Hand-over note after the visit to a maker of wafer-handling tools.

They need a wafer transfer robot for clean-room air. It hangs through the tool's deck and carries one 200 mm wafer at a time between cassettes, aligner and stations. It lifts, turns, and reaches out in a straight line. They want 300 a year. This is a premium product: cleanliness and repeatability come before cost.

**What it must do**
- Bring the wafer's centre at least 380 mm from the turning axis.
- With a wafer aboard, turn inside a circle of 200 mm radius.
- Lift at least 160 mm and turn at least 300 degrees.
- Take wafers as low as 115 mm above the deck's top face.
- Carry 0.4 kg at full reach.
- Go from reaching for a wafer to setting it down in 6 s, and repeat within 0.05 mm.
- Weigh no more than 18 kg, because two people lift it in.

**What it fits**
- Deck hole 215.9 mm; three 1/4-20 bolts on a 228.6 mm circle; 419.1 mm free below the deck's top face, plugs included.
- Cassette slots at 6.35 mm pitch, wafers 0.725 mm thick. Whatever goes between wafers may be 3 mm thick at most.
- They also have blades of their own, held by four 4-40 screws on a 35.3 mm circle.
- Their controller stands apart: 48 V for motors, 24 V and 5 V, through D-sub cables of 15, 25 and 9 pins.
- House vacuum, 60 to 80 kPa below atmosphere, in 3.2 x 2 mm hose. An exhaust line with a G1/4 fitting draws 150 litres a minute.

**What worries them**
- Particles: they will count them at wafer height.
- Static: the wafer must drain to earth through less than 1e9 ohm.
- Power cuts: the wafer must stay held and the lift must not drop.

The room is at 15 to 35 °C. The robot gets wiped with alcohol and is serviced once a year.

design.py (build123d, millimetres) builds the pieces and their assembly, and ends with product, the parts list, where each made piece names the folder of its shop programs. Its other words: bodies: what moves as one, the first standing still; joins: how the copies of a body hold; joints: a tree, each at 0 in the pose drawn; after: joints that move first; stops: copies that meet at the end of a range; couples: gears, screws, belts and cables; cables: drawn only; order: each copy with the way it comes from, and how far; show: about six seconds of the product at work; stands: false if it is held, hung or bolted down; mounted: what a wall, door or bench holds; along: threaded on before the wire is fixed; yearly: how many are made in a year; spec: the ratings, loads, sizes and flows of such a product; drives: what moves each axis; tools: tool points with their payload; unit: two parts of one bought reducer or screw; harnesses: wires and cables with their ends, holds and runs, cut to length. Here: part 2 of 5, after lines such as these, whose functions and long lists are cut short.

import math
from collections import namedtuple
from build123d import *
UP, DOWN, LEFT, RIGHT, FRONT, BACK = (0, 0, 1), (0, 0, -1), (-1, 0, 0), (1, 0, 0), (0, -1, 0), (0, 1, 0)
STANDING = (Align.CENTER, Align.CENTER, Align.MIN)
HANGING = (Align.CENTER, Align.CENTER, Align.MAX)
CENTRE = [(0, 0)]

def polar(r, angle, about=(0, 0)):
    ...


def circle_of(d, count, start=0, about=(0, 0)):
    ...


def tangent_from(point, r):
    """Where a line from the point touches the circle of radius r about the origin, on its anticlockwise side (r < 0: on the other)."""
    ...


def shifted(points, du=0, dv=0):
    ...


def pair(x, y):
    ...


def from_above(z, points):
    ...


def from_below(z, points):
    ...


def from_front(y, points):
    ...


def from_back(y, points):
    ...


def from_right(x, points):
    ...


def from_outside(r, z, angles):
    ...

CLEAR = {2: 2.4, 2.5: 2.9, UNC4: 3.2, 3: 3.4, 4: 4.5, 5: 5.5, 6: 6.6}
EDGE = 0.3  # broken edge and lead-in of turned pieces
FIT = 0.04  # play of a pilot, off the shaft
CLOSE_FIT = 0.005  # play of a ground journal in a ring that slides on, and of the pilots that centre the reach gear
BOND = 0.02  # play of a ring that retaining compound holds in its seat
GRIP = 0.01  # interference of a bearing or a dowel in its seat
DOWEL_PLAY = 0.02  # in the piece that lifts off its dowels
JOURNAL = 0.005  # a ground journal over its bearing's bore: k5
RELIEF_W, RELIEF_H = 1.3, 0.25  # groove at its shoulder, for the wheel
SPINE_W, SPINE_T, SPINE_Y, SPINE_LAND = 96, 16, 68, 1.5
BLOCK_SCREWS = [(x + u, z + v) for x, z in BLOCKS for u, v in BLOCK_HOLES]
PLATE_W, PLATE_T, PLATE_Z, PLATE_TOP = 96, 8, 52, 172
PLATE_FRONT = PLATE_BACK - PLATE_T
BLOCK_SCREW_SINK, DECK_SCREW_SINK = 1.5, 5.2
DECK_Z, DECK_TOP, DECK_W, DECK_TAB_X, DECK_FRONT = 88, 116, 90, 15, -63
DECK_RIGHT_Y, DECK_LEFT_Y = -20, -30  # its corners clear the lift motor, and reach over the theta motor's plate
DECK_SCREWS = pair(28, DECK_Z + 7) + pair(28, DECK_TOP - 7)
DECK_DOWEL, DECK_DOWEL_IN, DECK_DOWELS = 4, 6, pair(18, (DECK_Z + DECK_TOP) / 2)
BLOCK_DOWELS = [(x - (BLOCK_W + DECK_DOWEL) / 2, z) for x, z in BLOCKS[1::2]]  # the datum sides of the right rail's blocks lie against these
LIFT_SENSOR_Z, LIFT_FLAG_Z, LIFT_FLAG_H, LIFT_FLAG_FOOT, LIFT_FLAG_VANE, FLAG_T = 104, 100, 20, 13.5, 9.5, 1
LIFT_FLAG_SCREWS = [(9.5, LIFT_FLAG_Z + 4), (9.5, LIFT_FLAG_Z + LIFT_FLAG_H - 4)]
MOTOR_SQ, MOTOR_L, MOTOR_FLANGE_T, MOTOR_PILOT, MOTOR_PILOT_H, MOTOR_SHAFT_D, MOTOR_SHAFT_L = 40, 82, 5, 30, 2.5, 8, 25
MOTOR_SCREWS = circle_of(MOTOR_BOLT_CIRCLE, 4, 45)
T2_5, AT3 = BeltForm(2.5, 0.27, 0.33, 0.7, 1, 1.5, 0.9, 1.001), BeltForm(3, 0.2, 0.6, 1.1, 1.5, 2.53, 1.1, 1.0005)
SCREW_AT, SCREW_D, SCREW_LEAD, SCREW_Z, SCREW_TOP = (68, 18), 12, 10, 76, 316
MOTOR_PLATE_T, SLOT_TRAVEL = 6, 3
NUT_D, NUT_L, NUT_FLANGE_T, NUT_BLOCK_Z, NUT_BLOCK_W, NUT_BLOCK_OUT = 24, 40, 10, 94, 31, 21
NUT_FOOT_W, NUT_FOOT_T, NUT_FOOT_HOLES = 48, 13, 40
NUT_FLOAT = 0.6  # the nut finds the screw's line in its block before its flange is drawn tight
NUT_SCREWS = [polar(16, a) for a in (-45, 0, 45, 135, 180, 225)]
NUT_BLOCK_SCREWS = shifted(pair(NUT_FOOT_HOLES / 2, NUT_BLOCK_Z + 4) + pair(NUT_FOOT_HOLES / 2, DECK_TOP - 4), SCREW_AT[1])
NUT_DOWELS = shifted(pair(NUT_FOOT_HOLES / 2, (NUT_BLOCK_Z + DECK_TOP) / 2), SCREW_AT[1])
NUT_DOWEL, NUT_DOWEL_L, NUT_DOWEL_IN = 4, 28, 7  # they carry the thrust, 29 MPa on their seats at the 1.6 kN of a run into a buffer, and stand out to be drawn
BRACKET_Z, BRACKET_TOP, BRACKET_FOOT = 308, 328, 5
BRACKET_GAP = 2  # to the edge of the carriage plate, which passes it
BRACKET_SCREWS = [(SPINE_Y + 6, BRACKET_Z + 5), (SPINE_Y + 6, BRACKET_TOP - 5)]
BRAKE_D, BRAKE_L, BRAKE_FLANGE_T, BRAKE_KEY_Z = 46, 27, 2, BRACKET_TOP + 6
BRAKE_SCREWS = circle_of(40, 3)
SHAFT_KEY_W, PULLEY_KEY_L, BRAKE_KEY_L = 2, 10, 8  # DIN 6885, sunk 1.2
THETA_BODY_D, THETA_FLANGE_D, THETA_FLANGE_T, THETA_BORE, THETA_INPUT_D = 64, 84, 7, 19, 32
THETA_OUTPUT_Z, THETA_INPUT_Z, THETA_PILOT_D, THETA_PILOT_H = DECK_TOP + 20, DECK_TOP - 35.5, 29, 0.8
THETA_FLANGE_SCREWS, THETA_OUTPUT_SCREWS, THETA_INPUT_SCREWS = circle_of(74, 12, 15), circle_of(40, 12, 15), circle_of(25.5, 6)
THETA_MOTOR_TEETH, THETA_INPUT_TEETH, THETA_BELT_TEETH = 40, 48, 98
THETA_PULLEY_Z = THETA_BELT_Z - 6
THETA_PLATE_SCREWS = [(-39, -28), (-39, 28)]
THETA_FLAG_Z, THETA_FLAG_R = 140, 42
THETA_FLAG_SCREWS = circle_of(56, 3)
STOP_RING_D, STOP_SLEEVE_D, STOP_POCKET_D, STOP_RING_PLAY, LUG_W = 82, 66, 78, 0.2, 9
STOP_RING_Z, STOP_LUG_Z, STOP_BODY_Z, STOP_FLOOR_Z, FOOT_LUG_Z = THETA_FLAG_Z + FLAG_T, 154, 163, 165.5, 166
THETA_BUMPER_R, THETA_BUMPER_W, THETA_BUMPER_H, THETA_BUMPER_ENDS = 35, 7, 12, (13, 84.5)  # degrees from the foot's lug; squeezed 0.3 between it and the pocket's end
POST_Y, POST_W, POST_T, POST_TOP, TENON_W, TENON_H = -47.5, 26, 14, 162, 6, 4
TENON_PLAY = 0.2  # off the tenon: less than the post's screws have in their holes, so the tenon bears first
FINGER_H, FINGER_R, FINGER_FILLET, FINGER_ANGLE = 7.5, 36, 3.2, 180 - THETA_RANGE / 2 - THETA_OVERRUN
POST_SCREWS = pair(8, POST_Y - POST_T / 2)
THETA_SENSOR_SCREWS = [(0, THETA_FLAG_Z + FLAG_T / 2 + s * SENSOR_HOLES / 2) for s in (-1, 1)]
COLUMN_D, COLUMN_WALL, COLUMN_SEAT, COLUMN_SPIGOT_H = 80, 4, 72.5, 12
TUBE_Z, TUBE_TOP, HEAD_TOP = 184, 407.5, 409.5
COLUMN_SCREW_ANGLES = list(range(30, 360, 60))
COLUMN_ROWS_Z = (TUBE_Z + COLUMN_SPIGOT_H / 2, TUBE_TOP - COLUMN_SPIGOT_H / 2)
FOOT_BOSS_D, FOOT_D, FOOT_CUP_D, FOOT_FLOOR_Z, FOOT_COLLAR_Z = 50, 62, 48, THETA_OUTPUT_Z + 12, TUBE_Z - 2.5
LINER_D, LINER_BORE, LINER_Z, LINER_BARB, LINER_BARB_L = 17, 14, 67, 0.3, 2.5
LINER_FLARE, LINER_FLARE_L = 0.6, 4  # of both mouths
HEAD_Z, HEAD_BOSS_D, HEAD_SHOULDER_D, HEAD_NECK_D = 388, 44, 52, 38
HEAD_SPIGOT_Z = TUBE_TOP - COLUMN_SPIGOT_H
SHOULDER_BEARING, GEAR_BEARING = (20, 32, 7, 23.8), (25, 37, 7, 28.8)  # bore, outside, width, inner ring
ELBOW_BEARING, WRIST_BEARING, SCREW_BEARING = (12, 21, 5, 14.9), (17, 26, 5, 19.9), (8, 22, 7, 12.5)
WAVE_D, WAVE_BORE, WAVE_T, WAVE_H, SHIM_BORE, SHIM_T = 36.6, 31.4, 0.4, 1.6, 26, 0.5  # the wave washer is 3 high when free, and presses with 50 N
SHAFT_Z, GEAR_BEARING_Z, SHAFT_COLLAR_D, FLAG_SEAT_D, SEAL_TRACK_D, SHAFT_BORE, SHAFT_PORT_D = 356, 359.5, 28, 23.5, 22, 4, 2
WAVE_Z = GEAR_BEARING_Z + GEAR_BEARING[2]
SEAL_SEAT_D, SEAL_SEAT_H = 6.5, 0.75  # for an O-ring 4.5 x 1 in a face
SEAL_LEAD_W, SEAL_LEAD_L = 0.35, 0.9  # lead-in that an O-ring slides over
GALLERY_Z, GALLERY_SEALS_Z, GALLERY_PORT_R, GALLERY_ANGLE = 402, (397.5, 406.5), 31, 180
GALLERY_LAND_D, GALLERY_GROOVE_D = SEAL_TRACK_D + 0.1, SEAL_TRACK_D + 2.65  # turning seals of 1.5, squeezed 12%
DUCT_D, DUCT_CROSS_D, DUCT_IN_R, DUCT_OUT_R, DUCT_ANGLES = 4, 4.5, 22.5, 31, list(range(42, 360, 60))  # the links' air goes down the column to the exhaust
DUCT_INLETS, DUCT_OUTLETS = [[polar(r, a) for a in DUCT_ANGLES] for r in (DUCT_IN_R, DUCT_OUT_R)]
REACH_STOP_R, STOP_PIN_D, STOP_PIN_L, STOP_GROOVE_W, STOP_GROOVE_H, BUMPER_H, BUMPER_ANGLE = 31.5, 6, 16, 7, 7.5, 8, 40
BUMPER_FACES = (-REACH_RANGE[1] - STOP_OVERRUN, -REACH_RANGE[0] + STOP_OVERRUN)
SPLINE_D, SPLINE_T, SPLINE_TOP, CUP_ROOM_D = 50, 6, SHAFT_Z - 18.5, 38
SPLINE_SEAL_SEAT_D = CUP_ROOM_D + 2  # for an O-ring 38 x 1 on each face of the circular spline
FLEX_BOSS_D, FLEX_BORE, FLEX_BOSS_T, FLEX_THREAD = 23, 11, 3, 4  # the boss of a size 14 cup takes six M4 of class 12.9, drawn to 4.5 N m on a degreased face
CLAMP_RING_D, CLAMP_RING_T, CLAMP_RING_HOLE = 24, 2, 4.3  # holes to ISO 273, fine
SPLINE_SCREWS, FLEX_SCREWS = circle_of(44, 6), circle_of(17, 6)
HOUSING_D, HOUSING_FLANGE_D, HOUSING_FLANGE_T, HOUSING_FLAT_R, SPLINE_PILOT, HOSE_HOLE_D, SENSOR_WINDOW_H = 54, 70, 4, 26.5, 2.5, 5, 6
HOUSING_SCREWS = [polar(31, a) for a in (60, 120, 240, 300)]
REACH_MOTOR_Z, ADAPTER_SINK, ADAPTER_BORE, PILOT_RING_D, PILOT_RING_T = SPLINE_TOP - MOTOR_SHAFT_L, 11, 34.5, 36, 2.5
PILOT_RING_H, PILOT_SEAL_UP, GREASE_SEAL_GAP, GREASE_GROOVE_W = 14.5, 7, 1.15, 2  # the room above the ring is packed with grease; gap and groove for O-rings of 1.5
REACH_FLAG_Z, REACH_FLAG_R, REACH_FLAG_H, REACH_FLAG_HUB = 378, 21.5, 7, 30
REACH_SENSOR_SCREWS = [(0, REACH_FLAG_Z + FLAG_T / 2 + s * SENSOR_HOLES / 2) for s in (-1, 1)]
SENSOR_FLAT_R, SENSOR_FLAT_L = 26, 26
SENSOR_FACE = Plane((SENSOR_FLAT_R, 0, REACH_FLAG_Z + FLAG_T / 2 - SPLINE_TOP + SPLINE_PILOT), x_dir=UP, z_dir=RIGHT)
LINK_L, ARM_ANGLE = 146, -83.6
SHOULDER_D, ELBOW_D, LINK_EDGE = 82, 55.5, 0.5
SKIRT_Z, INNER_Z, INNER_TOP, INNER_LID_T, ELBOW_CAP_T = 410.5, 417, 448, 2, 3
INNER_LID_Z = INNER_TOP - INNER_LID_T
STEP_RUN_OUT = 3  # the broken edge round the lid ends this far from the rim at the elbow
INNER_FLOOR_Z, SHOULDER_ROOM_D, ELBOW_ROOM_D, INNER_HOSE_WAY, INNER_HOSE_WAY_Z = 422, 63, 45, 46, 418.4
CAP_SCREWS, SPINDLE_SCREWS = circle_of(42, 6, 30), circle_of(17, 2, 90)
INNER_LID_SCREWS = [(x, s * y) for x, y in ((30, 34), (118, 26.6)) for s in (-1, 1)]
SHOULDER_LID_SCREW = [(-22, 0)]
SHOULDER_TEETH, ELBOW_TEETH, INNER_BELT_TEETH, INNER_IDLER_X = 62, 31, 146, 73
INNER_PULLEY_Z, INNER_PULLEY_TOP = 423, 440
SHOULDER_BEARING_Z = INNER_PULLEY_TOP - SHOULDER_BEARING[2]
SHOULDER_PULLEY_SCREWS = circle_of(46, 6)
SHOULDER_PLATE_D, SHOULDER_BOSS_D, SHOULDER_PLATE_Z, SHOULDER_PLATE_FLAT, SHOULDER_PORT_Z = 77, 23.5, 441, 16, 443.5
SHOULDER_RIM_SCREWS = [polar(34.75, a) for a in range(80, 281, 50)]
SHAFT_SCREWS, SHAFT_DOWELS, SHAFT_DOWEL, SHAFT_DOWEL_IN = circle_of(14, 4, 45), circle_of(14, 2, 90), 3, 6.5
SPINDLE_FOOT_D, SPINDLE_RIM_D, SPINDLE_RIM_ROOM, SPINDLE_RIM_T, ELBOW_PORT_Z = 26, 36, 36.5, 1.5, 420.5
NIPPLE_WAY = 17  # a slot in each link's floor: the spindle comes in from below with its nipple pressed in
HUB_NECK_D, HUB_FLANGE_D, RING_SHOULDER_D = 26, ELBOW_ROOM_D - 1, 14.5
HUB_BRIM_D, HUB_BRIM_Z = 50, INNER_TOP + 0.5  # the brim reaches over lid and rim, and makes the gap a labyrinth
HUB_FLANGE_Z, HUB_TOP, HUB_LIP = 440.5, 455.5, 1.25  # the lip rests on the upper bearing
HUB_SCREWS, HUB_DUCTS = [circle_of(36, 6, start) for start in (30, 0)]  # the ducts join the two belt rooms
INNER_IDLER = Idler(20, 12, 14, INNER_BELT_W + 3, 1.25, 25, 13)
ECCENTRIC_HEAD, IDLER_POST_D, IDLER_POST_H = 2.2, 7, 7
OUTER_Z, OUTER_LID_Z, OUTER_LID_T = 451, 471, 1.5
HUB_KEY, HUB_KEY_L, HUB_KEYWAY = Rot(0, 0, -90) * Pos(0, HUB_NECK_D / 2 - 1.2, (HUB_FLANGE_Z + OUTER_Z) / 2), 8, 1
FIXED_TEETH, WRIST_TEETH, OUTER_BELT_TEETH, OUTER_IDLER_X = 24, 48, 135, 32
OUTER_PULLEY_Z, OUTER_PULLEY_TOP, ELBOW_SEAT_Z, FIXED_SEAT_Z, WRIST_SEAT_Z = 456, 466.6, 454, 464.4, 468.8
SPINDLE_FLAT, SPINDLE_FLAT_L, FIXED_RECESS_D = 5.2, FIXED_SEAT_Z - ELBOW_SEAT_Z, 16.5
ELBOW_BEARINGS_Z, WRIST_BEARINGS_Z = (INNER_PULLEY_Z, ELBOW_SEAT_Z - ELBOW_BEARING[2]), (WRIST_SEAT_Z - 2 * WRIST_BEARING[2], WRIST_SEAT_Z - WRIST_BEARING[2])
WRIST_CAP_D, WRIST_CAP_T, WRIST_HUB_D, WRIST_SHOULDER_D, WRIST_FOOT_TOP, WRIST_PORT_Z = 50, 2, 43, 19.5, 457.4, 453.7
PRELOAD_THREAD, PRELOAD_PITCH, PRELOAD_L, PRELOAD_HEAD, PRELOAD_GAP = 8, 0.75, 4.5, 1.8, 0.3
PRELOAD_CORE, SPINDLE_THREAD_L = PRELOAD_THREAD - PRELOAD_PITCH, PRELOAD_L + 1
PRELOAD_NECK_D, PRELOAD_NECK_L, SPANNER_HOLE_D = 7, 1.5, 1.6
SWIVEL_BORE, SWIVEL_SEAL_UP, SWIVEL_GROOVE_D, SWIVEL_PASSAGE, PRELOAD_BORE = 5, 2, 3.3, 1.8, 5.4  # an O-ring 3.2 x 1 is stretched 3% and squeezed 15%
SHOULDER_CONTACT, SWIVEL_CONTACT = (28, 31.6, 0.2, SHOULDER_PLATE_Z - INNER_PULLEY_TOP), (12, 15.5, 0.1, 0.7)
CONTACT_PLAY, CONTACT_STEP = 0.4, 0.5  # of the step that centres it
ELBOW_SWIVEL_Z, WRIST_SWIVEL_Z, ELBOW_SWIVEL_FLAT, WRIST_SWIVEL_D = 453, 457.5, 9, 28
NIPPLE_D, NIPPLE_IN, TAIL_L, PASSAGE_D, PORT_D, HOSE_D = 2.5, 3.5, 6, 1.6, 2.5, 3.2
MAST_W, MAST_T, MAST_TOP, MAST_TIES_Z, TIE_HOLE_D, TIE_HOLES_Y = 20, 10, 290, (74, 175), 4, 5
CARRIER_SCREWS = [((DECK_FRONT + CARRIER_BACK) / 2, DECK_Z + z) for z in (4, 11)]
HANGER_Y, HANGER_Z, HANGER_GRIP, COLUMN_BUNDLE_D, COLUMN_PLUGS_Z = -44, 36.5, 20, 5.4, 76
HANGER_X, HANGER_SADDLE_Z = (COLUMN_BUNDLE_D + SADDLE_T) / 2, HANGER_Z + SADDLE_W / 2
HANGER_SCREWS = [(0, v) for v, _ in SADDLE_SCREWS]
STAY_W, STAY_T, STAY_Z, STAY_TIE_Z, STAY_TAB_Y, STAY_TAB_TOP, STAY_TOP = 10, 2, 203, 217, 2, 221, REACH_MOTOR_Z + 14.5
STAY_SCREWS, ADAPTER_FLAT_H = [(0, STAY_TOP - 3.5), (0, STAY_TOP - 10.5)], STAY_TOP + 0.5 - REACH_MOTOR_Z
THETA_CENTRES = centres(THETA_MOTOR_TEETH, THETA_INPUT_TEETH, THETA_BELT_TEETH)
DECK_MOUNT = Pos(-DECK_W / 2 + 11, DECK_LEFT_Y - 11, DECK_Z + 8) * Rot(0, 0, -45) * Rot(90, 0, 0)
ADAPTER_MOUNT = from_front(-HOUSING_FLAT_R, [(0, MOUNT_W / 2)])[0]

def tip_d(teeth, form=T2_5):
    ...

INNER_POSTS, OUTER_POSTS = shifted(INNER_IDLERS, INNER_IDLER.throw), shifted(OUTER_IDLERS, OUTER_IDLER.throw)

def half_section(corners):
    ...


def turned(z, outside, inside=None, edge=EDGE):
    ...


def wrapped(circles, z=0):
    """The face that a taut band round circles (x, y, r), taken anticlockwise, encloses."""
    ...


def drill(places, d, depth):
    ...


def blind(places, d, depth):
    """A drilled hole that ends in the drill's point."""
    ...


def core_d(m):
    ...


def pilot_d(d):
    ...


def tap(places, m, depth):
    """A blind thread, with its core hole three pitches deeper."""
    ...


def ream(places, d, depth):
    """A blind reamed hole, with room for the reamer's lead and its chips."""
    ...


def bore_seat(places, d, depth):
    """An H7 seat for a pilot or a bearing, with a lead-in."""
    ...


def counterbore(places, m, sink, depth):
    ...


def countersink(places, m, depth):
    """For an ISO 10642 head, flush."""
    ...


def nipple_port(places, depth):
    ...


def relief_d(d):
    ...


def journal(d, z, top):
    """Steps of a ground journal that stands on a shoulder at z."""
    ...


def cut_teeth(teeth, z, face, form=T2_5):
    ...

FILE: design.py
def make_nut_block():
    """Dowelled to the deck by its foot, whose two rows of screws take the nut's overhang."""
    height, face = DECK_TOP - NUT_BLOCK_Z, DECK_W / 2 - SCREW_AT[0]
    with BuildPart() as block:
        with Locations((face, 0)):
            Box(NUT_BLOCK_OUT - face, NUT_BLOCK_W, height, align=(Align.MIN, Align.CENTER, Align.MIN))
            Box(NUT_FOOT_T, NUT_FOOT_W, height, align=(Align.MIN, Align.CENTER, Align.MIN))
        drill(from_below(0, CENTRE), NUT_D + NUT_FLOAT, height)
        tap(from_below(0, NUT_SCREWS), 4, 7.5)
        drill(from_right(face + NUT_FOOT_T, shifted(NUT_BLOCK_SCREWS, -SCREW_AT[1], -NUT_BLOCK_Z)), CLEAR[4], NUT_FOOT_T)
        drill(from_right(face + NUT_FOOT_T, shifted(NUT_DOWELS, -SCREW_AT[1], -NUT_BLOCK_Z)), NUT_DOWEL + BOND, NUT_FOOT_T)
    return block.part


def make_brake_bracket():
    """Carries the brake; its through bore slides down over the screw's floating bearing. Drawn about the screw's axis."""
    height, side, face = BRACKET_TOP - BRACKET_Z, SPINE_W / 2 - SCREW_AT[0], SPINE_Y - SCREW_AT[1]
    r, knee, ankle = BRAKE_D / 2 + 1, (side + 15, face - 2), (side + BRACKET_FOOT, face - 2)
    flank = [(PLATE_W / 2 + BRACKET_GAP - SCREW_AT[0], y) for y in (face - 10, 0)]
    with BuildPart() as bracket:
        with BuildSketch() as outline:
            Polygon(tangent_from(knee, -r), knee, ankle, (ankle[0], face + 12), (side, face + 12), (side, face - 4), *flank, align=None)
            Circle(r)
            fillet([outline.vertices().sort_by_distance(corner)[0] for corner in (ankle, *flank)], 4.2)
        extrude(amount=height)
        bore_seat(from_below(0, CENTRE), SCREW_BEARING[1], height)
        tap(from_above(height, BRAKE_SCREWS), 3, 9)
        drill(from_right(side + BRACKET_FOOT, shifted(BRACKET_SCREWS, -SCREW_AT[1], -BRACKET_Z)), CLEAR[4], BRACKET_FOOT)
    return bracket.part


def make_carriage_plate():
    with BuildPart() as plate:
        with BuildSketch(Plane.XZ):
            RectangleRounded(PLATE_W, PLATE_TOP - PLATE_Z, 3, align=(Align.CENTER, Align.MIN))
        extrude(amount=PLATE_T)
        counterbore(from_front(-PLATE_T, shifted(BLOCK_SCREWS, 0, -PLATE_Z)), 3, BLOCK_SCREW_SINK, PLATE_T)
        counterbore(from_back(0, shifted(DECK_SCREWS, 0, -PLATE_Z)), 5, DECK_SCREW_SINK, PLATE_T)
        drill(from_front(-PLATE_T, shifted(DECK_DOWELS, 0, -PLATE_Z)), DECK_DOWEL + DOWEL_PLAY, PLATE_T)
        drill(from_front(-PLATE_T, shifted(BLOCK_DOWELS, 0, -PLATE_Z)), DECK_DOWEL - GRIP, PLATE_T)
        drill(from_back(0, shifted(LIFT_FLAG_SCREWS, 0, -PLATE_Z)), 2.5, PLATE_T)
    return plate.part


def tenon_slot():
    """Open to the front, from where the stop post slides in."""
    with BuildSketch(mode=Mode.PRIVATE) as slot:
        with Locations((0, (POST_Y + DECK_FRONT - 1) / 2)):
            SlotCenterToCenter(POST_Y - DECK_FRONT + 1, TENON_W, rotation=90)
    return slot.sketch


def make_carriage_deck():
    height = DECK_TOP - DECK_Z
    right = [(DECK_TAB_X, DECK_FRONT), (DECK_TAB_X, DECK_RIGHT_Y - DECK_W / 2 + DECK_TAB_X), (DECK_W / 2, DECK_RIGHT_Y), (DECK_W / 2, PLATE_FRONT)]
    left = [(-DECK_W / 2, PLATE_FRONT), (-DECK_W / 2, DECK_LEFT_Y), (DECK_LEFT_Y - DECK_FRONT - DECK_W / 2, DECK_FRONT)]
    with BuildPart() as deck:
        with BuildSketch() as outline:
            Polygon(*right, *left, align=None)
            fillet(outline.vertices().filter_by_position(Axis.Y, DECK_FRONT + 1, 0), 9)
        extrude(amount=height)
        bore_seat(from_above(height, CENTRE), THETA_BODY_D, height)
        tap(from_above(height, THETA_FLANGE_SCREWS), 3, 6)
        tap(from_above(height, POST_SCREWS), 5, 10.5)
        extrude(Pos(0, 0, height) * tenon_slot(), TENON_H + 0.5, dir=DOWN, mode=Mode.SUBTRACT)
        tap(from_back(PLATE_FRONT, shifted(DECK_SCREWS, 0, -DECK_Z)), 5, 10.5)
        ream(from_back(PLATE_FRONT, shifted(DECK_DOWELS, 0, -DECK_Z)), DECK_DOWEL - GRIP, DECK_DOWEL_IN)
        tap(from_right(DECK_W / 2, shifted(NUT_BLOCK_SCREWS, 0, -DECK_Z)), 4, 8.1)
        ream(from_right(DECK_W / 2, shifted(NUT_DOWELS, 0, -DECK_Z)), NUT_DOWEL + DOWEL_PLAY, NUT_DOWEL_IN)
        tap(from_below(0, THETA_PLATE_SCREWS), 4, 10.5)
        tap(from_below(0, shifted(HANGER_SCREWS, HANGER_X, HANGER_Y)) + from_right(DECK_TAB_X, shifted(CARRIER_SCREWS, 0, -DECK_Z)), 3, 6)
        tap([Pos(0, 0, -DECK_Z) * DECK_MOUNT], 2.5, 5)
    return deck.part


def make_lift_flag():
    with BuildPart() as flag:
        with BuildSketch() as section:
            Polygon((0, 0), (LIFT_FLAG_FOOT, 0), (LIFT_FLAG_FOOT, FLAG_T), (FLAG_T, FLAG_T), (FLAG_T, LIFT_FLAG_VANE), (0, LIFT_FLAG_VANE), align=None)
            fillet(section.vertices().sort_by_distance((FLAG_T, FLAG_T, 0))[0], FLAG_T)
            fillet(section.vertices().sort_by_distance((0, 0, 0))[0], 2 * FLAG_T)
        extrude(amount=LIFT_FLAG_H)
        drill(from_back(FLAG_T, shifted(LIFT_FLAG_SCREWS, FLAG_T / 2, -LIFT_FLAG_Z)), CLEAR[2.5], FLAG_T)
    return flag.part


# ---------------------------------------------------------------- theta and column
def make_theta_motor_plate():
    """Drawn about the motor's axis."""
    slots, end = shifted(THETA_PLATE_SCREWS, THETA_CENTRES), THETA_CENTRES - THETA_BODY_D / 2 - 1.5
    half = [(-MOTOR_SQ / 2 - 1, -MOTOR_SQ / 2 - 1), (MOTOR_SQ / 2, slots[0][1] - 6), (end, slots[0][1] - 6)]
    with BuildPart() as plate:
        with BuildSketch() as outline:
            Polygon(*half, *[(x, -y) for x, y in half[::-1]], align=None)
            fillet(outline.vertices(), 3)
            with Locations(*slots):
                SlotCenterToCenter(SLOT_TRAVEL, CLEAR[4], mode=Mode.SUBTRACT)  # tensions the belt
        extrude(amount=MOTOR_PLATE_T)
        bore_seat(from_above(MOTOR_PLATE_T, CENTRE), MOTOR_PILOT, MOTOR_PLATE_T)
        drill(from_above(MOTOR_PLATE_T, MOTOR_SCREWS), 4, MOTOR_PLATE_T)
    return plate.part


def make_theta_pulley():
    top = THETA_INPUT_Z + 2
    with BuildPart() as pulley:
        revolve(turned(THETA_PULLEY_Z, [(tip_d(THETA_INPUT_TEETH), top)], [(THETA_BORE - 1, THETA_INPUT_Z), (THETA_INPUT_D, top)]))
        cut_teeth(THETA_INPUT_TEETH, 0, top - THETA_PULLEY_Z)
        drill(from_below(0, THETA_INPUT_SCREWS), CLEAR[3], THETA_INPUT_Z - THETA_PULLEY_Z)
    return pulley.part


def make_stop_post():
    """Carries the theta home sensor; the flanks of its finger meet the stop ring's lug squarely, and its tenon takes the blow."""
    height, lean = POST_TOP - DECK_TOP, math.radians(FINGER_ANGLE)
    flank = [(r * math.tan(lean) - LUG_W / 2 / math.cos(lean), -POST_Y - r) for r in (-POST_Y, FINGER_R)]
    half = [(POST_W / 2, -POST_T), (POST_W / 2, 0), *flank]
    with BuildPart() as post:
        Box(POST_W, POST_T, height, align=(Align.CENTER, Align.MAX, Align.MIN))
        Box(TENON_W - TENON_PLAY, POST_T, TENON_H, align=(Align.CENTER, Align.MAX, Align.MAX))
        with BuildSketch(Plane.XY.offset(height)) as head:
            Polygon(*half, *[(-x, y) for x, y in half[::-1]], align=None)
            fillet(head.vertices().sort_by_distance((0, 0))[:2], FINGER_FILLET)
        extrude(amount=-FINGER_H)
        drill(from_above(height, shifted(POST_SCREWS, 0, -POST_Y)), CLEAR[5], height)
        tap(from_back(0, shifted(THETA_SENSOR_SCREWS, 0, -DECK_TOP)), 2.5, 5)
    return post.part


def make_theta_flag():
    """A half moon: the sensor tells on which side of home the column stands. The stop ring stands on it."""
    with BuildPart() as flag:
        with BuildSketch():
            Circle(THETA_FLAG_R)
            Rectangle(THETA_FLAG_R, 2 * THETA_FLAG_R, align=(Align.MAX, Align.CENTER), mode=Mode.SUBTRACT)
            Circle(STOP_SLEEVE_D / 2)
            Circle(FOOT_BOSS_D / 2 + 0.15, mode=Mode.SUBTRACT)
        extrude(amount=FLAG_T)
        drill(from_above(FLAG_T, THETA_FLAG_SCREWS), CLEAR[2.5], FLAG_T)
    return flag.part


def beside_lug(body_d, angle, corner):
    """What is milled from a turned band to leave one lug; the cutter stays just off the turned body below it."""
    r = body_d / 2 + 0.2
    with BuildSketch(mode=Mode.PRIVATE) as waste:
        Circle(STOP_RING_D / 2 + 1)
        Circle(r, mode=Mode.SUBTRACT)
        Rectangle(STOP_RING_D, LUG_W, rotation=angle, align=(Align.MIN, Align.CENTER), mode=Mode.SUBTRACT)
        fillet(waste.vertices().sort_by_distance(polar(r, angle))[:2], corner)
    return waste.sketch


def make_column_foot():
    """Its lug lies between the bumpers of the stop ring."""
    z, top = THETA_OUTPUT_Z, TUBE_Z + COLUMN_SPIGOT_H
    with BuildPart() as foot:
        outside = [(THETA_PILOT_D - FIT, z), (FOOT_BOSS_D, STOP_RING_Z), (FOOT_D - STOP_RING_PLAY, FOOT_LUG_Z), (STOP_POCKET_D - 0.6, FOOT_COLLAR_Z), (COLUMN_D - 1, TUBE_Z), (COLUMN_SEAT - FIT, top)]
        revolve(Pos(0, 0, -THETA_PILOT_H) * turned(z - THETA_PILOT_H, outside, [(25, z + 2), (LINER_D, FOOT_FLOOR_Z), (FOOT_CUP_D, top)]))
        extrude(Pos(0, 0, FOOT_LUG_Z - z) * beside_lug(FOOT_D, -90, 4.2), FOOT_COLLAR_Z - FOOT_LUG_Z, dir=UP, mode=Mode.SUBTRACT)
        drill(from_above(FOOT_FLOOR_Z - z, THETA_OUTPUT_SCREWS), CLEAR[3], FOOT_FLOOR_Z - z)
        tap(from_below(STOP_RING_Z - z, THETA_FLAG_SCREWS), 2.5, 6)
        tap(from_outside(COLUMN_SEAT / 2, COLUMN_ROWS_Z[0] - z, [ARM_ANGLE + a for a in COLUMN_SCREW_ANGLES]), 3, 7.5)
    return foot.part


def bumper_pocket():
    with BuildSketch(mode=Mode.PRIVATE) as pocket:
        Circle(STOP_POCKET_D / 2)
        Rectangle(STOP_RING_D, STOP_RING_D, align=(Align.CENTER, Align.MIN), mode=Mode.SUBTRACT)
        fillet(pocket.vertices(), 4.2)
    return pocket.sketch


def make_stop_ring():
    """Rides on the column's foot, centred by two bumpers. When its lug meets the post it stands still, and the column has 26 degrees in which to squeeze one of them."""
    z, top = STOP_RING_Z, FOOT_COLLAR_Z - STOP_RING_PLAY
    with BuildPart() as ring:
        revolve(turned(z, [(STOP_SLEEVE_D, STOP_LUG_Z), (STOP_RING_D, top)], [(FOOT_D, STOP_FLOOR_Z - 1), (FOOT_D + 1, top)]))
        extrude(Pos(0, 0, STOP_LUG_Z - z) * beside_lug(STOP_SLEEVE_D, 90, FINGER_FILLET), STOP_BODY_Z - STOP_LUG_Z, dir=UP, mode=Mode.SUBTRACT)
        extrude(Pos(0, 0, STOP_FLOOR_Z - z) * bumper_pocket(), top - STOP_FLOOR_Z, dir=UP, mode=Mode.SUBTRACT)
    return ring.part


def make_theta_bumper():
    """Squeezed along its length; the pocket guides it and leaves it room to swell by half."""
    half = (THETA_BUMPER_ENDS[1] - THETA_BUMPER_ENDS[0]) / 2
    with BuildPart() as bumper:
        with BuildSketch():
            SlotArc(Edge.make_three_point_arc(*[polar(THETA_BUMPER_R, k * half) for k in (-1, 0, 1)]), THETA_BUMPER_W)
        extrude(amount=THETA_BUMPER_H)
    return bumper.part


def make_cable_liner():
    """Keeps the harness off the reducer's spinning bore; it sits tight in the foot, and its barb snaps under the floor."""
    catch, top, sleeve, barb, r = THETA_OUTPUT_Z + 1.9, FOOT_FLOOR_Z + 2, LINER_D - 0.5, LINER_D / 2 + LINER_BARB, LINER_BORE / 2
    length = top - LINER_Z
    with BuildPart() as liner:
        revolve(turned(LINER_Z, [(sleeve, catch), (LINER_D + 0.06, FOOT_FLOOR_Z), (22, top)]))
        revolve(Pos(0, 0, catch - LINER_Z) * half_section([(sleeve / 2, -LINER_BARB_L), (barb, -0.5), (barb, 0), (sleeve / 2, 0)]))
        revolve(half_section([(0, 0), (r + LINER_FLARE, 0), (r, LINER_FLARE_L), (r, length - LINER_FLARE_L), (r + LINER_FLARE, length), (0, length)]), mode=Mode.SUBTRACT)
    return liner.part


def make_column_tube():
    seat = COLUMN_SPIGOT_H + 0.5
    with BuildPart() as tube:
        revolve(turned(TUBE_Z, [(COLUMN_D, TUBE_TOP)], [(COLUMN_SEAT, TUBE_Z + seat), (COLUMN_D - 2 * COLUMN_WALL, TUBE_TOP - seat), (COLUMN_SEAT, TUBE_TOP)]))
        countersink([p for z in COLUMN_ROWS_Z for p in from_outside(COLUMN_D / 2 - 0.1, z - TUBE_Z, COLUMN_SCREW_ANGLES)], 3, 2 * COLUMN_WALL)
    return tube.part


# ---------------------------------------------------------------- reach drive
def make_column_head():
    """Closes the column, carries the shoulder bearing and the stop pin, and is the still half of the rotary vacuum joint; it lifts off the closed gear with its seals."""
    z, seat, (low, high) = HEAD_Z, SHOULDER_BEARING[1], GALLERY_SEALS_Z
    land, groove = GALLERY_LAND_D, GALLERY_GROOVE_D
    with BuildPart() as head:
        revolve(turned(z, [(HEAD_BOSS_D - CLOSE_FIT, HEAD_SPIGOT_Z), (COLUMN_SEAT - FIT, TUBE_TOP), (COLUMN_D, HEAD_TOP), (HEAD_SHOULDER_D, INNER_PULLEY_Z), (HEAD_NECK_D - FIT, INNER_PULLEY_TOP)],
                       [(seat - 6, low - 3), (land, low - 1), (groove, low + 1), (land, GALLERY_Z - 1), (groove, GALLERY_Z + 1),
                        (land, high - 1), (groove, high + 1), (land, high + 3), (seat - 4, SHOULDER_BEARING_Z), (seat - GRIP, INNER_PULLEY_TOP)]))
        tap(from_outside(COLUMN_SEAT / 2, COLUMN_ROWS_Z[1] - z, COLUMN_SCREW_ANGLES), 3, 7.5)
        tap(from_below(HEAD_SPIGOT_Z - z, HOUSING_SCREWS), 3, 7)
        tap(from_above(INNER_PULLEY_Z - z, SHOULDER_PULLEY_SCREWS), 3, 8.75)
        blind(from_outside(COLUMN_SEAT / 2, GALLERY_Z - z, [GALLERY_ANGLE]), core_d(3), (COLUMN_SEAT - groove) / 2 - 0.2)  # only its point enters the middle groove
        drill(from_outside(COLUMN_SEAT / 2, GALLERY_Z - z, [GALLERY_ANGLE]), 3, 4.2)
        nipple_port(from_below(HEAD_SPIGOT_Z - z, [polar(GALLERY_PORT_R, GALLERY_ANGLE)]), GALLERY_Z - HEAD_SPIGOT_Z)
        ream(from_above(HEAD_TOP - z, [(REACH_STOP_R, 0)]), STOP_PIN_D - 2 * GRIP, STOP_PIN_L / 2)
        blind(from_outside(COLUMN_SEAT / 2, GALLERY_Z - z, DUCT_ANGLES), DUCT_CROSS_D, (COLUMN_SEAT + DUCT_CROSS_D) / 2 - DUCT_IN_R)  # the tube closes their mouths
        blind(from_above(INNER_PULLEY_Z - z, DUCT_INLETS), DUCT_D, INNER_PULLEY_Z - GALLERY_Z)
        blind(from_below(HEAD_SPIGOT_Z - z, DUCT_OUTLETS), DUCT_D, GALLERY_Z - HEAD_SPIGOT_Z)
    return head.part


def make_reach_shaft():
    """Above its widest part each step is smaller than the one below it, so that no bearing and no collar slides over the seals' track."""
    z, r = SHAFT_Z - FLEX_BOSS_T, SEAL_TRACK_D / 2
    top, track_top, port = INNER_PULLEY_TOP - z, SHOULDER_BEARING_Z - z, from_outside(r, GALLERY_Z - z, [GALLERY_ANGLE])
    with BuildPart() as shaft:
        revolve(turned(z, [(FLEX_BORE - CLOSE_FIT, SHAFT_Z - RELIEF_W), (relief_d(FLEX_BORE), SHAFT_Z), (FLEX_BOSS_D, SHAFT_Z + 1), (SHAFT_COLLAR_D, GEAR_BEARING_Z),
                           *journal(GEAR_BEARING[0] + JOURNAL, GEAR_BEARING_Z, WAVE_Z), (FLAG_SEAT_D - FIT, HEAD_Z), *journal(SEAL_TRACK_D, HEAD_Z, SHOULDER_BEARING_Z),
                           *journal(SHOULDER_BEARING[0] - CLOSE_FIT, SHOULDER_BEARING_Z, INNER_PULLEY_TOP)],
                       [(0, GALLERY_Z), (SHAFT_BORE, INNER_PULLEY_TOP - SEAL_SEAT_H), (SEAL_SEAT_D, INNER_PULLEY_TOP)]))
        revolve(half_section([(r - SEAL_LEAD_W, track_top), (r + SEAL_LEAD_W, track_top - 2 * SEAL_LEAD_L), (r + SEAL_LEAD_W, track_top)]), mode=Mode.SUBTRACT)
        blind(from_above(GALLERY_Z - z, CENTRE), SHAFT_BORE, 2)
        drill(port, SHAFT_PORT_D, r)
        with Locations(*port):  # so that its edge doesn't cut the seal that it passes
            Cone(SHAFT_PORT_D / 2, SHAFT_PORT_D / 2 + 0.5, 0.5, align=HANGING, mode=Mode.SUBTRACT)
        tap(from_below(FLEX_BOSS_T, FLEX_SCREWS), FLEX_THREAD, 6.5)
        tap(from_above(top, SHAFT_SCREWS), 3, 11)
        ream(from_above(top, SHAFT_DOWELS), SHAFT_DOWEL - GRIP, SHAFT_DOWEL_IN)
    return shaft.part


def make_clamp_ring():
    """Spreads the screws' force over the flexspline's boss."""
    with BuildPart() as ring:
        revolve(turned(0, [(CLAMP_RING_D, CLAMP_RING_T)], [(FLEX_BORE + 0.1, CLAMP_RING_T)], edge=0))
        drill(from_above(CLAMP_RING_T, FLEX_SCREWS), CLAMP_RING_HOLE, CLAMP_RING_T)
    return ring.part


def make_reach_flag():
    """A collar with a half-moon fin."""
    with BuildPart() as flag:
        revolve(turned(0, [(2 * REACH_FLAG_R, FLAG_T), (REACH_FLAG_HUB, REACH_FLAG_H)], [(FLAG_SEAT_D, REACH_FLAG_H)], edge=0.2))
        with BuildSketch() as kept:
            Rectangle(3 * REACH_FLAG_R, 1.1 * REACH_FLAG_R, align=(Align.CENTER, Align.MIN))
            Circle(REACH_FLAG_HUB / 2 + EDGE)
            fillet(kept.vertices().sort_by_distance((0, 0))[:2], 3.2)
        extrude(amount=REACH_FLAG_H, mode=Mode.INTERSECT)
        drill(from_outside(REACH_FLAG_HUB / 2, (REACH_FLAG_H + FLAG_T) / 2, [0]), 3, 5)  # a key reaches its set screw through the sensor's window
    return flag.part


def make_reach_housing():
    """The gear's closed grease room: the circular spline's seat and the sealed bearing's, in which it slides under the wave washer, are bored in one chucking."""
    z, wall, under = SPLINE_TOP - SPLINE_PILOT, WAVE_Z + WAVE_H + SHIM_T, HEAD_SPIGOT_Z - HOUSING_FLANGE_T
    low_screw, high_screw = from_right(SENSOR_FLAT_R, shifted(REACH_SENSOR_SCREWS, 0, -z))
    with BuildPart() as housing:
        revolve(turned(z, [(HOUSING_D, under), (HOUSING_FLANGE_D, HEAD_SPIGOT_Z)],
                       [(SPLINE_D, SPLINE_TOP), (SPLINE_SEAL_SEAT_D, SPLINE_TOP + SEAL_SEAT_H), (CUP_ROOM_D, GEAR_BEARING_Z - 1), (GEAR_BEARING[1] + CLOSE_FIT, wall),
                        (WAVE_BORE - 1.4, wall + 2.4), (HEAD_BOSS_D, HEAD_SPIGOT_Z)]))
        tap(from_below(SPLINE_PILOT, SPLINE_SCREWS), 3, 7)
        drill(from_below(under - z, HOUSING_SCREWS), CLEAR[3], HOUSING_FLANGE_T)
        drill(from_below(under - z, [polar(GALLERY_PORT_R, GALLERY_ANGLE)]), HOSE_HOLE_D, HOUSING_FLANGE_T)
        drill(from_below(under - z, DUCT_OUTLETS), DUCT_D, HOUSING_FLANGE_T)
        with BuildSketch(SENSOR_FACE):
            Rectangle(SENSOR_FLAT_L, HOUSING_D)
        extrude(amount=2, mode=Mode.SUBTRACT)
        with BuildSketch(SENSOR_FACE):
            RectangleRounded(14.2, 8, 2)
        extrude(amount=-SENSOR_WINDOW_H, mode=Mode.SUBTRACT)
        tap([low_screw], 2.5, 4.3)
        drill([high_screw], 2.5, SENSOR_WINDOW_H)
    return housing.part

def make_motor_adapter():
    z, seat, r = REACH_MOTOR_Z, SPLINE_TOP - SPLINE_T, ADAPTER_BORE / 2
    with BuildPart() as adapter:
        revolve(turned(z, [(HOUSING_D, seat + SPLINE_PILOT)], [(PILOT_RING_D + 0.2, z + PILOT_RING_T), (ADAPTER_BORE, seat - SEAL_SEAT_H), (SPLINE_SEAL_SEAT_D, seat), (SPLINE_D, seat + SPLINE_PILOT)]))
        revolve(Pos(0, 0, PILOT_RING_T) * half_section([(r - SEAL_LEAD_W, 0), (r + SEAL_LEAD_W, 0), (r - SEAL_LEAD_W, 2 * SEAL_LEAD_L)]), mode=Mode.SUBTRACT)
        counterbore(from_below(0, SPLINE_SCREWS), 3, ADAPTER_SINK, seat - z)
        tap(from_below(0, MOTOR_SCREWS), 4, 8.5)
        with PolarLocations(HOUSING_FLAT_R, 2, 90):  # flats for the cable stay and the hose's tie
            Box(2, HOUSING_D, ADAPTER_FLAT_H, align=(Align.MIN, Align.CENTER, Align.MIN), mode=Mode.SUBTRACT)
        tap(from_back(HOUSING_FLAT_R, shifted(STAY_SCREWS, 0, -z)) + [ADAPTER_MOUNT], 2.5, 5)
    return adapter.part


def make_cable_stay():
    """Reaches under the reach motor, so that the harness is tied to its waist on the column's axis."""
    tab, leg, tab_h, height = STAY_TAB_Y, HOUSING_FLAT_R, STAY_TAB_TOP - STAY_Z, STAY_TOP - STAY_Z
    with BuildPart() as stay:
        with BuildSketch(Plane.YZ) as section:
            Polygon((tab, 0), (leg + STAY_T, 0), (leg + STAY_T, height), (leg, height), (leg, STAY_T), (tab + STAY_T, STAY_T), (tab + STAY_T, tab_h), (tab, tab_h), align=None)
            fillet(section.vertices().group_by(Axis.Y)[1], STAY_T)
            fillet(section.vertices().group_by(Axis.Y)[0], 2 * STAY_T)
        extrude(amount=STAY_W / 2, both=True)
        drill(from_front(tab, pair(STAY_W / 2, STAY_TIE_Z - STAY_Z)), TIE_HOLE_D, STAY_T)
        drill(from_front(leg, shifted(STAY_SCREWS, 0, -STAY_Z)), CLEAR[2.5], STAY_T)
    return stay.part


def make_pilot_ring():
    """Centres the motor in a bore that the wave generator can pass, and fills it: sealed to both, it keeps the grease up at the teeth."""
    pilot, groove = ADAPTER_BORE - 2 * CLOSE_FIT, ADAPTER_BORE - 2 * GREASE_SEAL_GAP
    with BuildPart() as ring:
        revolve(turned(0, [(PILOT_RING_D, PILOT_RING_T), (pilot, PILOT_SEAL_UP - GREASE_GROOVE_W / 2), (groove, PILOT_SEAL_UP + GREASE_GROOVE_W / 2), (pilot, PILOT_RING_H)],
                       [(MOTOR_PILOT, MOTOR_PILOT_H + GREASE_SEAL_GAP), (MOTOR_SHAFT_D + 4, PILOT_RING_H)]))
    return ring.part


# ---------------------------------------------------------------- arm
def hose_way(length):
    """A groove in a link's floor that leads the hose to the spindle at its far end."""
    with BuildSketch(mode=Mode.PRIVATE) as groove:
        with Locations((LINK_L - 6 - length / 2, 0)):
            SlotOverall(length, 7)
    return groove.sketch


def inner_room():
    return wrapped([(0, 0, SHOULDER_ROOM_D / 2), (LINK_L, 0, ELBOW_ROOM_D / 2)])


def stop_groove():
    """The stop pin runs here, between the bumpers in its ends."""
    with BuildSketch(mode=Mode.PRIVATE) as groove:
        SlotArc(Edge.make_three_point_arc(*[polar(REACH_STOP_R, a) for a in (BUMPER_FACES[0] - BUMPER_ANGLE, 0, BUMPER_FACES[1] + BUMPER_ANGLE)]), STOP_GROOVE_W)
    return groove.sketch


def make_reach_bumper():
    """Lies in an end of the groove, shut in by the column's head; the pin meets its flat end."""
    with BuildPart() as bumper:
        with BuildSketch():
            SlotArc(Edge.make_three_point_arc(*[polar(REACH_STOP_R, k * BUMPER_ANGLE) for k in (-1, 0, 1)]), STOP_GROOVE_W)
            Rectangle(SHOULDER_D, SHOULDER_D, align=(Align.CENTER, Align.MAX), mode=Mode.SUBTRACT)
        extrude(amount=BUMPER_H)
    return bumper.part


def make_inner_link():
    z, floor, posts = INNER_Z, INNER_FLOOR_Z - INNER_Z, INNER_POSTS
    with BuildPart() as link:
        extrude(wrapped([(0, 0, SHOULDER_D / 2), (LINK_L, 0, ELBOW_D / 2)]), INNER_TOP - z, dir=UP)
        chamfer(link.edges().group_by(Axis.Z)[0] + link.edges().group_by(Axis.Z)[-1], LINK_EDGE)
        Cylinder(SHOULDER_D / 2 - 0.6, z - SKIRT_Z, align=HANGING)
        with Locations((LINK_L - STEP_RUN_OUT, 0, INNER_LID_Z - z)):  # the lid lies on this step and slides out from under the elbow
            step = Box(2 * LINK_L, 2 * SHOULDER_D, INNER_LID_T, align=(Align.MAX, Align.CENTER, Align.MIN), mode=Mode.SUBTRACT)
        ledge = link.faces().filter_by(Plane.XY).sort_by(Axis.Z)[-2]
        chamfer(ledge.edges().sort_by(Axis.X)[:-1], EDGE)
        add(Pos(STEP_RUN_OUT, 0) * step, mode=Mode.SUBTRACT)
        with BuildSketch(Plane.XY.offset(floor)):
            add(inner_room())
            with Locations(*posts):
                Circle(INNER_IDLER.room / 2)
        extrude(amount=INNER_TOP - INNER_FLOOR_Z, mode=Mode.SUBTRACT)
        with Locations(*from_above(floor, posts)):
            Cylinder((IDLER_POST_D - FIT) / 2, IDLER_POST_H, align=STANDING)
        extrude(Pos(0, 0, floor) * hose_way(INNER_HOSE_WAY), INNER_FLOOR_Z - INNER_HOSE_WAY_Z, dir=DOWN, mode=Mode.SUBTRACT)
        drill(from_above(INNER_LID_Z - z, CENTRE), SHOULDER_PLATE_D, INNER_LID_Z - SHOULDER_PLATE_Z)
        drill(from_below(SKIRT_Z - z, CENTRE), HEAD_SHOULDER_D + 1, INNER_FLOOR_Z - SKIRT_Z)
        extrude(Pos(0, 0, SKIRT_Z - z) * stop_groove(), STOP_GROOVE_H, dir=UP, mode=Mode.SUBTRACT)
        drill(from_below(0, [(LINK_L, 0)]), SPINDLE_FOOT_D, floor)
        extrude(hose_way(NIPPLE_WAY), floor, dir=UP, mode=Mode.SUBTRACT)
        drill(from_below(0, [(LINK_L, 0)]), SPINDLE_RIM_ROOM, SPINDLE_RIM_T - FIT / 2)  # the cap clamps the spindle's rim
        drill(from_below(0, shifted(CAP_SCREWS, LINK_L)), 2.5, floor)
        tap(from_above(SHOULDER_PLATE_Z - z, SHOULDER_RIM_SCREWS) + from_above(INNER_LID_Z - z, INNER_LID_SCREWS), 2.5, 6)
        tap(from_above(floor + IDLER_POST_H, posts), 3, IDLER_POST_H)
    return link.part


def make_inner_lid():
    with BuildPart() as lid:
        with BuildSketch():
            add(wrapped([(0, 0, SHOULDER_D / 2 - LINK_EDGE), (LINK_L, 0, ELBOW_D / 2 - LINK_EDGE)]))
            with Locations((LINK_L - 0.2, 0)):
                Rectangle(ELBOW_D, ELBOW_D + 2, align=(Align.MIN, Align.CENTER), mode=Mode.SUBTRACT)
            with Locations((LINK_L, 0)):
                Circle(HUB_FLANGE_D / 2 + 0.5, mode=Mode.SUBTRACT)
        extrude(amount=INNER_LID_T)
        countersink(from_above(INNER_LID_T, INNER_LID_SCREWS + SHOULDER_LID_SCREW), 2.5, INNER_LID_T)
    return lid.part


def make_shoulder_pulley():
    face = INNER_PULLEY_TOP - INNER_PULLEY_Z
    with BuildPart() as pulley:
        revolve(turned(0, [(tip_d(SHOULDER_TEETH, AT3), face)], [(HEAD_NECK_D, face)]))
        cut_teeth(SHOULDER_TEETH, 0, face, AT3)
        countersink(from_above(face, SHOULDER_PULLEY_SCREWS), 3, face)
        drill(from_above(face, DUCT_INLETS), DUCT_D, face)
    return pulley.part


def make_shoulder_plate():
    """Reaches over the shoulder pulley and joins the reach shaft to the inner link."""
    z, height = INNER_PULLEY_TOP, INNER_LID_Z - INNER_PULLEY_TOP
    with BuildPart() as plate:
        revolve(turned(z, [(SHOULDER_BOSS_D, SHOULDER_PLATE_Z - CONTACT_STEP), (SHOULDER_CONTACT[0] - CONTACT_PLAY, SHOULDER_PLATE_Z), (SHOULDER_PLATE_D - FIT, INNER_LID_Z)], edge=0))
        with Locations((SHOULDER_PLATE_FLAT, 0)):
            Box(SHOULDER_PLATE_D, SHOULDER_PLATE_D, height, align=(Align.MIN, Align.CENTER, Align.MIN), mode=Mode.SUBTRACT)
        countersink(from_above(height, SHAFT_SCREWS), 3, height)
        countersink(from_above(height, SHOULDER_RIM_SCREWS), 2.5, height)
        drill(from_above(height, SHOULDER_LID_SCREW), 2.5, height)
        drill(from_below(0, SHAFT_DOWELS), SHAFT_DOWEL + GRIP, height)
        blind(from_below(0, CENTRE), PORT_D, SHOULDER_PORT_Z + 0.6 - z)
        nipple_port(from_outside(SHOULDER_PLATE_FLAT, SHOULDER_PORT_Z - z, [0]), SHOULDER_PLATE_FLAT)
    return plate.part


def make_elbow_cap():
    with BuildPart() as cap:
        revolve(turned(0, [(ELBOW_D, ELBOW_CAP_T)], edge=LINK_EDGE))
        countersink(from_below(0, CAP_SCREWS), 2.5, ELBOW_CAP_T)
        countersink(from_below(0, SPINDLE_SCREWS), 2, ELBOW_CAP_T)
    return cap.part


def spindle_bore(top, seat, port):
    """From the height top down: the preload screw's thread, a lead-in for the swivel's O-ring, its reamed seat, and the passage to the port."""
    r, core, thread_end, floor = PRELOAD_THREAD / 2, PRELOAD_CORE / 2, top - SPINDLE_THREAD_L, top - SPINDLE_THREAD_L - 1.3
    revolve(half_section([(0, top), (r + EDGE, top), (r, top - EDGE), (r, thread_end), (core, thread_end), (core, floor), (SWIVEL_BORE / 2 + SEAL_LEAD_W, floor),
                          (SWIVEL_BORE / 2, floor - SEAL_LEAD_L), (SWIVEL_BORE / 2, seat - 0.5), (0, seat - 0.5)]), mode=Mode.SUBTRACT)
    blind(from_above(seat, CENTRE), pilot_d(SWIVEL_BORE), seat - port + 0.3)


def make_elbow_spindle():
    z, foot, top = INNER_Z, INNER_PULLEY_Z - 0.5, FIXED_SEAT_Z - PRELOAD_GAP
    with BuildPart() as spindle:
        revolve(turned(z, [(SPINDLE_RIM_D, z + SPINDLE_RIM_T), (SPINDLE_FOOT_D - FIT / 2, foot), (RING_SHOULDER_D, INNER_PULLEY_Z), *journal(ELBOW_BEARING[0] - CLOSE_FIT, INNER_PULLEY_Z, top)]))
        spindle_bore(top - z, ELBOW_SWIVEL_Z - z, ELBOW_PORT_Z - z)
        with Locations((0, 0, top - z)), PolarLocations(SPINDLE_FLAT, 2):  # the flats hold the fixed pulley against turning
            Box(5, 12, SPINDLE_FLAT_L, align=(Align.MIN, Align.CENTER, Align.MAX), mode=Mode.SUBTRACT)
        drill(from_below(0, SPINDLE_SCREWS), 2, foot - z)
        nipple_port(from_outside(SPINDLE_FOOT_D / 2, ELBOW_PORT_Z - z, [180]), SPINDLE_FOOT_D / 2)
    return spindle.part


def make_elbow_pulley():
    """The elbow's hub: the inner belt turns it, and both bearings lie in its one seat."""
    z, seat = INNER_PULLEY_Z, ELBOW_BEARING[1]
    key = Pos(0, 0, -z) * HUB_KEY * parallel_key(SHAFT_KEY_W, HUB_KEY_L)
    with BuildPart() as pulley:
        revolve(turned(z, [(tip_d(ELBOW_TEETH, AT3), HUB_FLANGE_Z), (HUB_NECK_D - BOND, HUB_TOP)], [(seat + BOND, ELBOW_SEAT_Z), (seat - 2 * HUB_LIP, HUB_TOP)]))
        cut_teeth(ELBOW_TEETH, 0, HUB_FLANGE_Z - z, AT3)
        add(key, mode=Mode.SUBTRACT)
    return pulley.part


def make_elbow_flange():
    """Keyed and bonded on the elbow pulley, it guides the belt's edge; the outer link is screwed to it."""
    height = OUTER_Z - HUB_FLANGE_Z
    with BuildPart() as flange:
        revolve(turned(HUB_FLANGE_Z, [(HUB_FLANGE_D, HUB_BRIM_Z), (HUB_BRIM_D, OUTER_Z)], [(HUB_NECK_D, OUTER_Z)]))
        Box(HUB_NECK_D / 2 + HUB_KEYWAY, SHAFT_KEY_W, height, align=(Align.MIN, Align.CENTER, Align.MIN), mode=Mode.SUBTRACT)
        tap(from_above(height, HUB_SCREWS), 2.5, 7)
        drill(from_above(height, HUB_DUCTS), DUCT_D, height)
    return flange.part


def make_fixed_pulley():
    """Sits on the elbow spindle, inside the outer link."""
    z = ELBOW_SEAT_Z
    with BuildPart() as pulley:
        revolve(turned(z, [(RING_SHOULDER_D, OUTER_PULLEY_Z), (tip_d(FIXED_TEETH, AT3), OUTER_PULLEY_TOP)], [(0, FIXED_SEAT_Z), (FIXED_RECESS_D, OUTER_PULLEY_TOP)]))
        cut_teeth(FIXED_TEETH, OUTER_PULLEY_Z - z, OUTER_PULLEY_TOP - OUTER_PULLEY_Z, AT3)
        with BuildSketch():
            Circle(ELBOW_BEARING[0] / 2 + 0.01)
            Rectangle(2 * SPINDLE_FLAT + 0.02, RING_SHOULDER_D, mode=Mode.INTERSECT)
            with GridLocations(7.2, 5.8, 2, 2):  # reliefs for the edges of the spindle's flats
                Circle(1.7)
        extrude(amount=FIXED_SEAT_Z - z, mode=Mode.SUBTRACT)
    return pulley.part


def elbow_spacer(bore, outside):
    """The two are ground together to one length, so that the matched bearings keep their preload."""
    return plain_ring(bore, outside, ELBOW_BEARINGS_Z[1] - ELBOW_BEARINGS_Z[0] - ELBOW_BEARING[2])


def make_elbow_spacer():
    return elbow_spacer(ELBOW_BEARING[0] + 0.05, RING_SHOULDER_D)


def make_hub_spacer():
    return elbow_spacer(ELBOW_BEARING[1] - 2 * HUB_LIP, ELBOW_BEARING[1] - 0.05)


def preload_screw(head_d):
    """Hollow, with two holes for a pin spanner; it clamps the inner rings on the spindle's shoulder, which closes the gap that is ground into the pair."""
    with BuildPart() as screw:
        revolve(Pos(0, 0, -PRELOAD_L) * turned(-PRELOAD_L, [(PRELOAD_THREAD, -PRELOAD_NECK_L), (PRELOAD_NECK_D, 0), (head_d, PRELOAD_HEAD)], [(PRELOAD_BORE, PRELOAD_HEAD)]))
        drill(from_above(PRELOAD_HEAD, circle_of(9.5, 2)), SPANNER_HOLE_D, PRELOAD_HEAD)
    return screw.part


def make_elbow_preload_screw():
    return preload_screw(FIXED_RECESS_D - 0.5)


def make_wrist_preload_screw():
    return preload_screw(WRIST_SHOULDER_D)


def eccentric(idler):
    """An idler's axle: turned by its flats about the link's post, it tensions the belt."""
    top = idler.length + ECCENTRIC_HEAD
    with BuildPart() as axle:
        revolve(Pos(0, 0, 0.2) * turned(0.2, [(idler.bore - 0.02, idler.length), (idler.sleeve + 1, top)]))
        Box(idler.d, idler.flats, top, align=STANDING, mode=Mode.INTERSECT)
        countersink(from_above(top, [(idler.throw, 0)]), 3, top)
        drill(from_below(0, [(idler.throw, 0)]), IDLER_POST_D, IDLER_POST_H + 0.5)
    return axle.part


def make_inner_eccentric():
    return eccentric(INNER_IDLER)
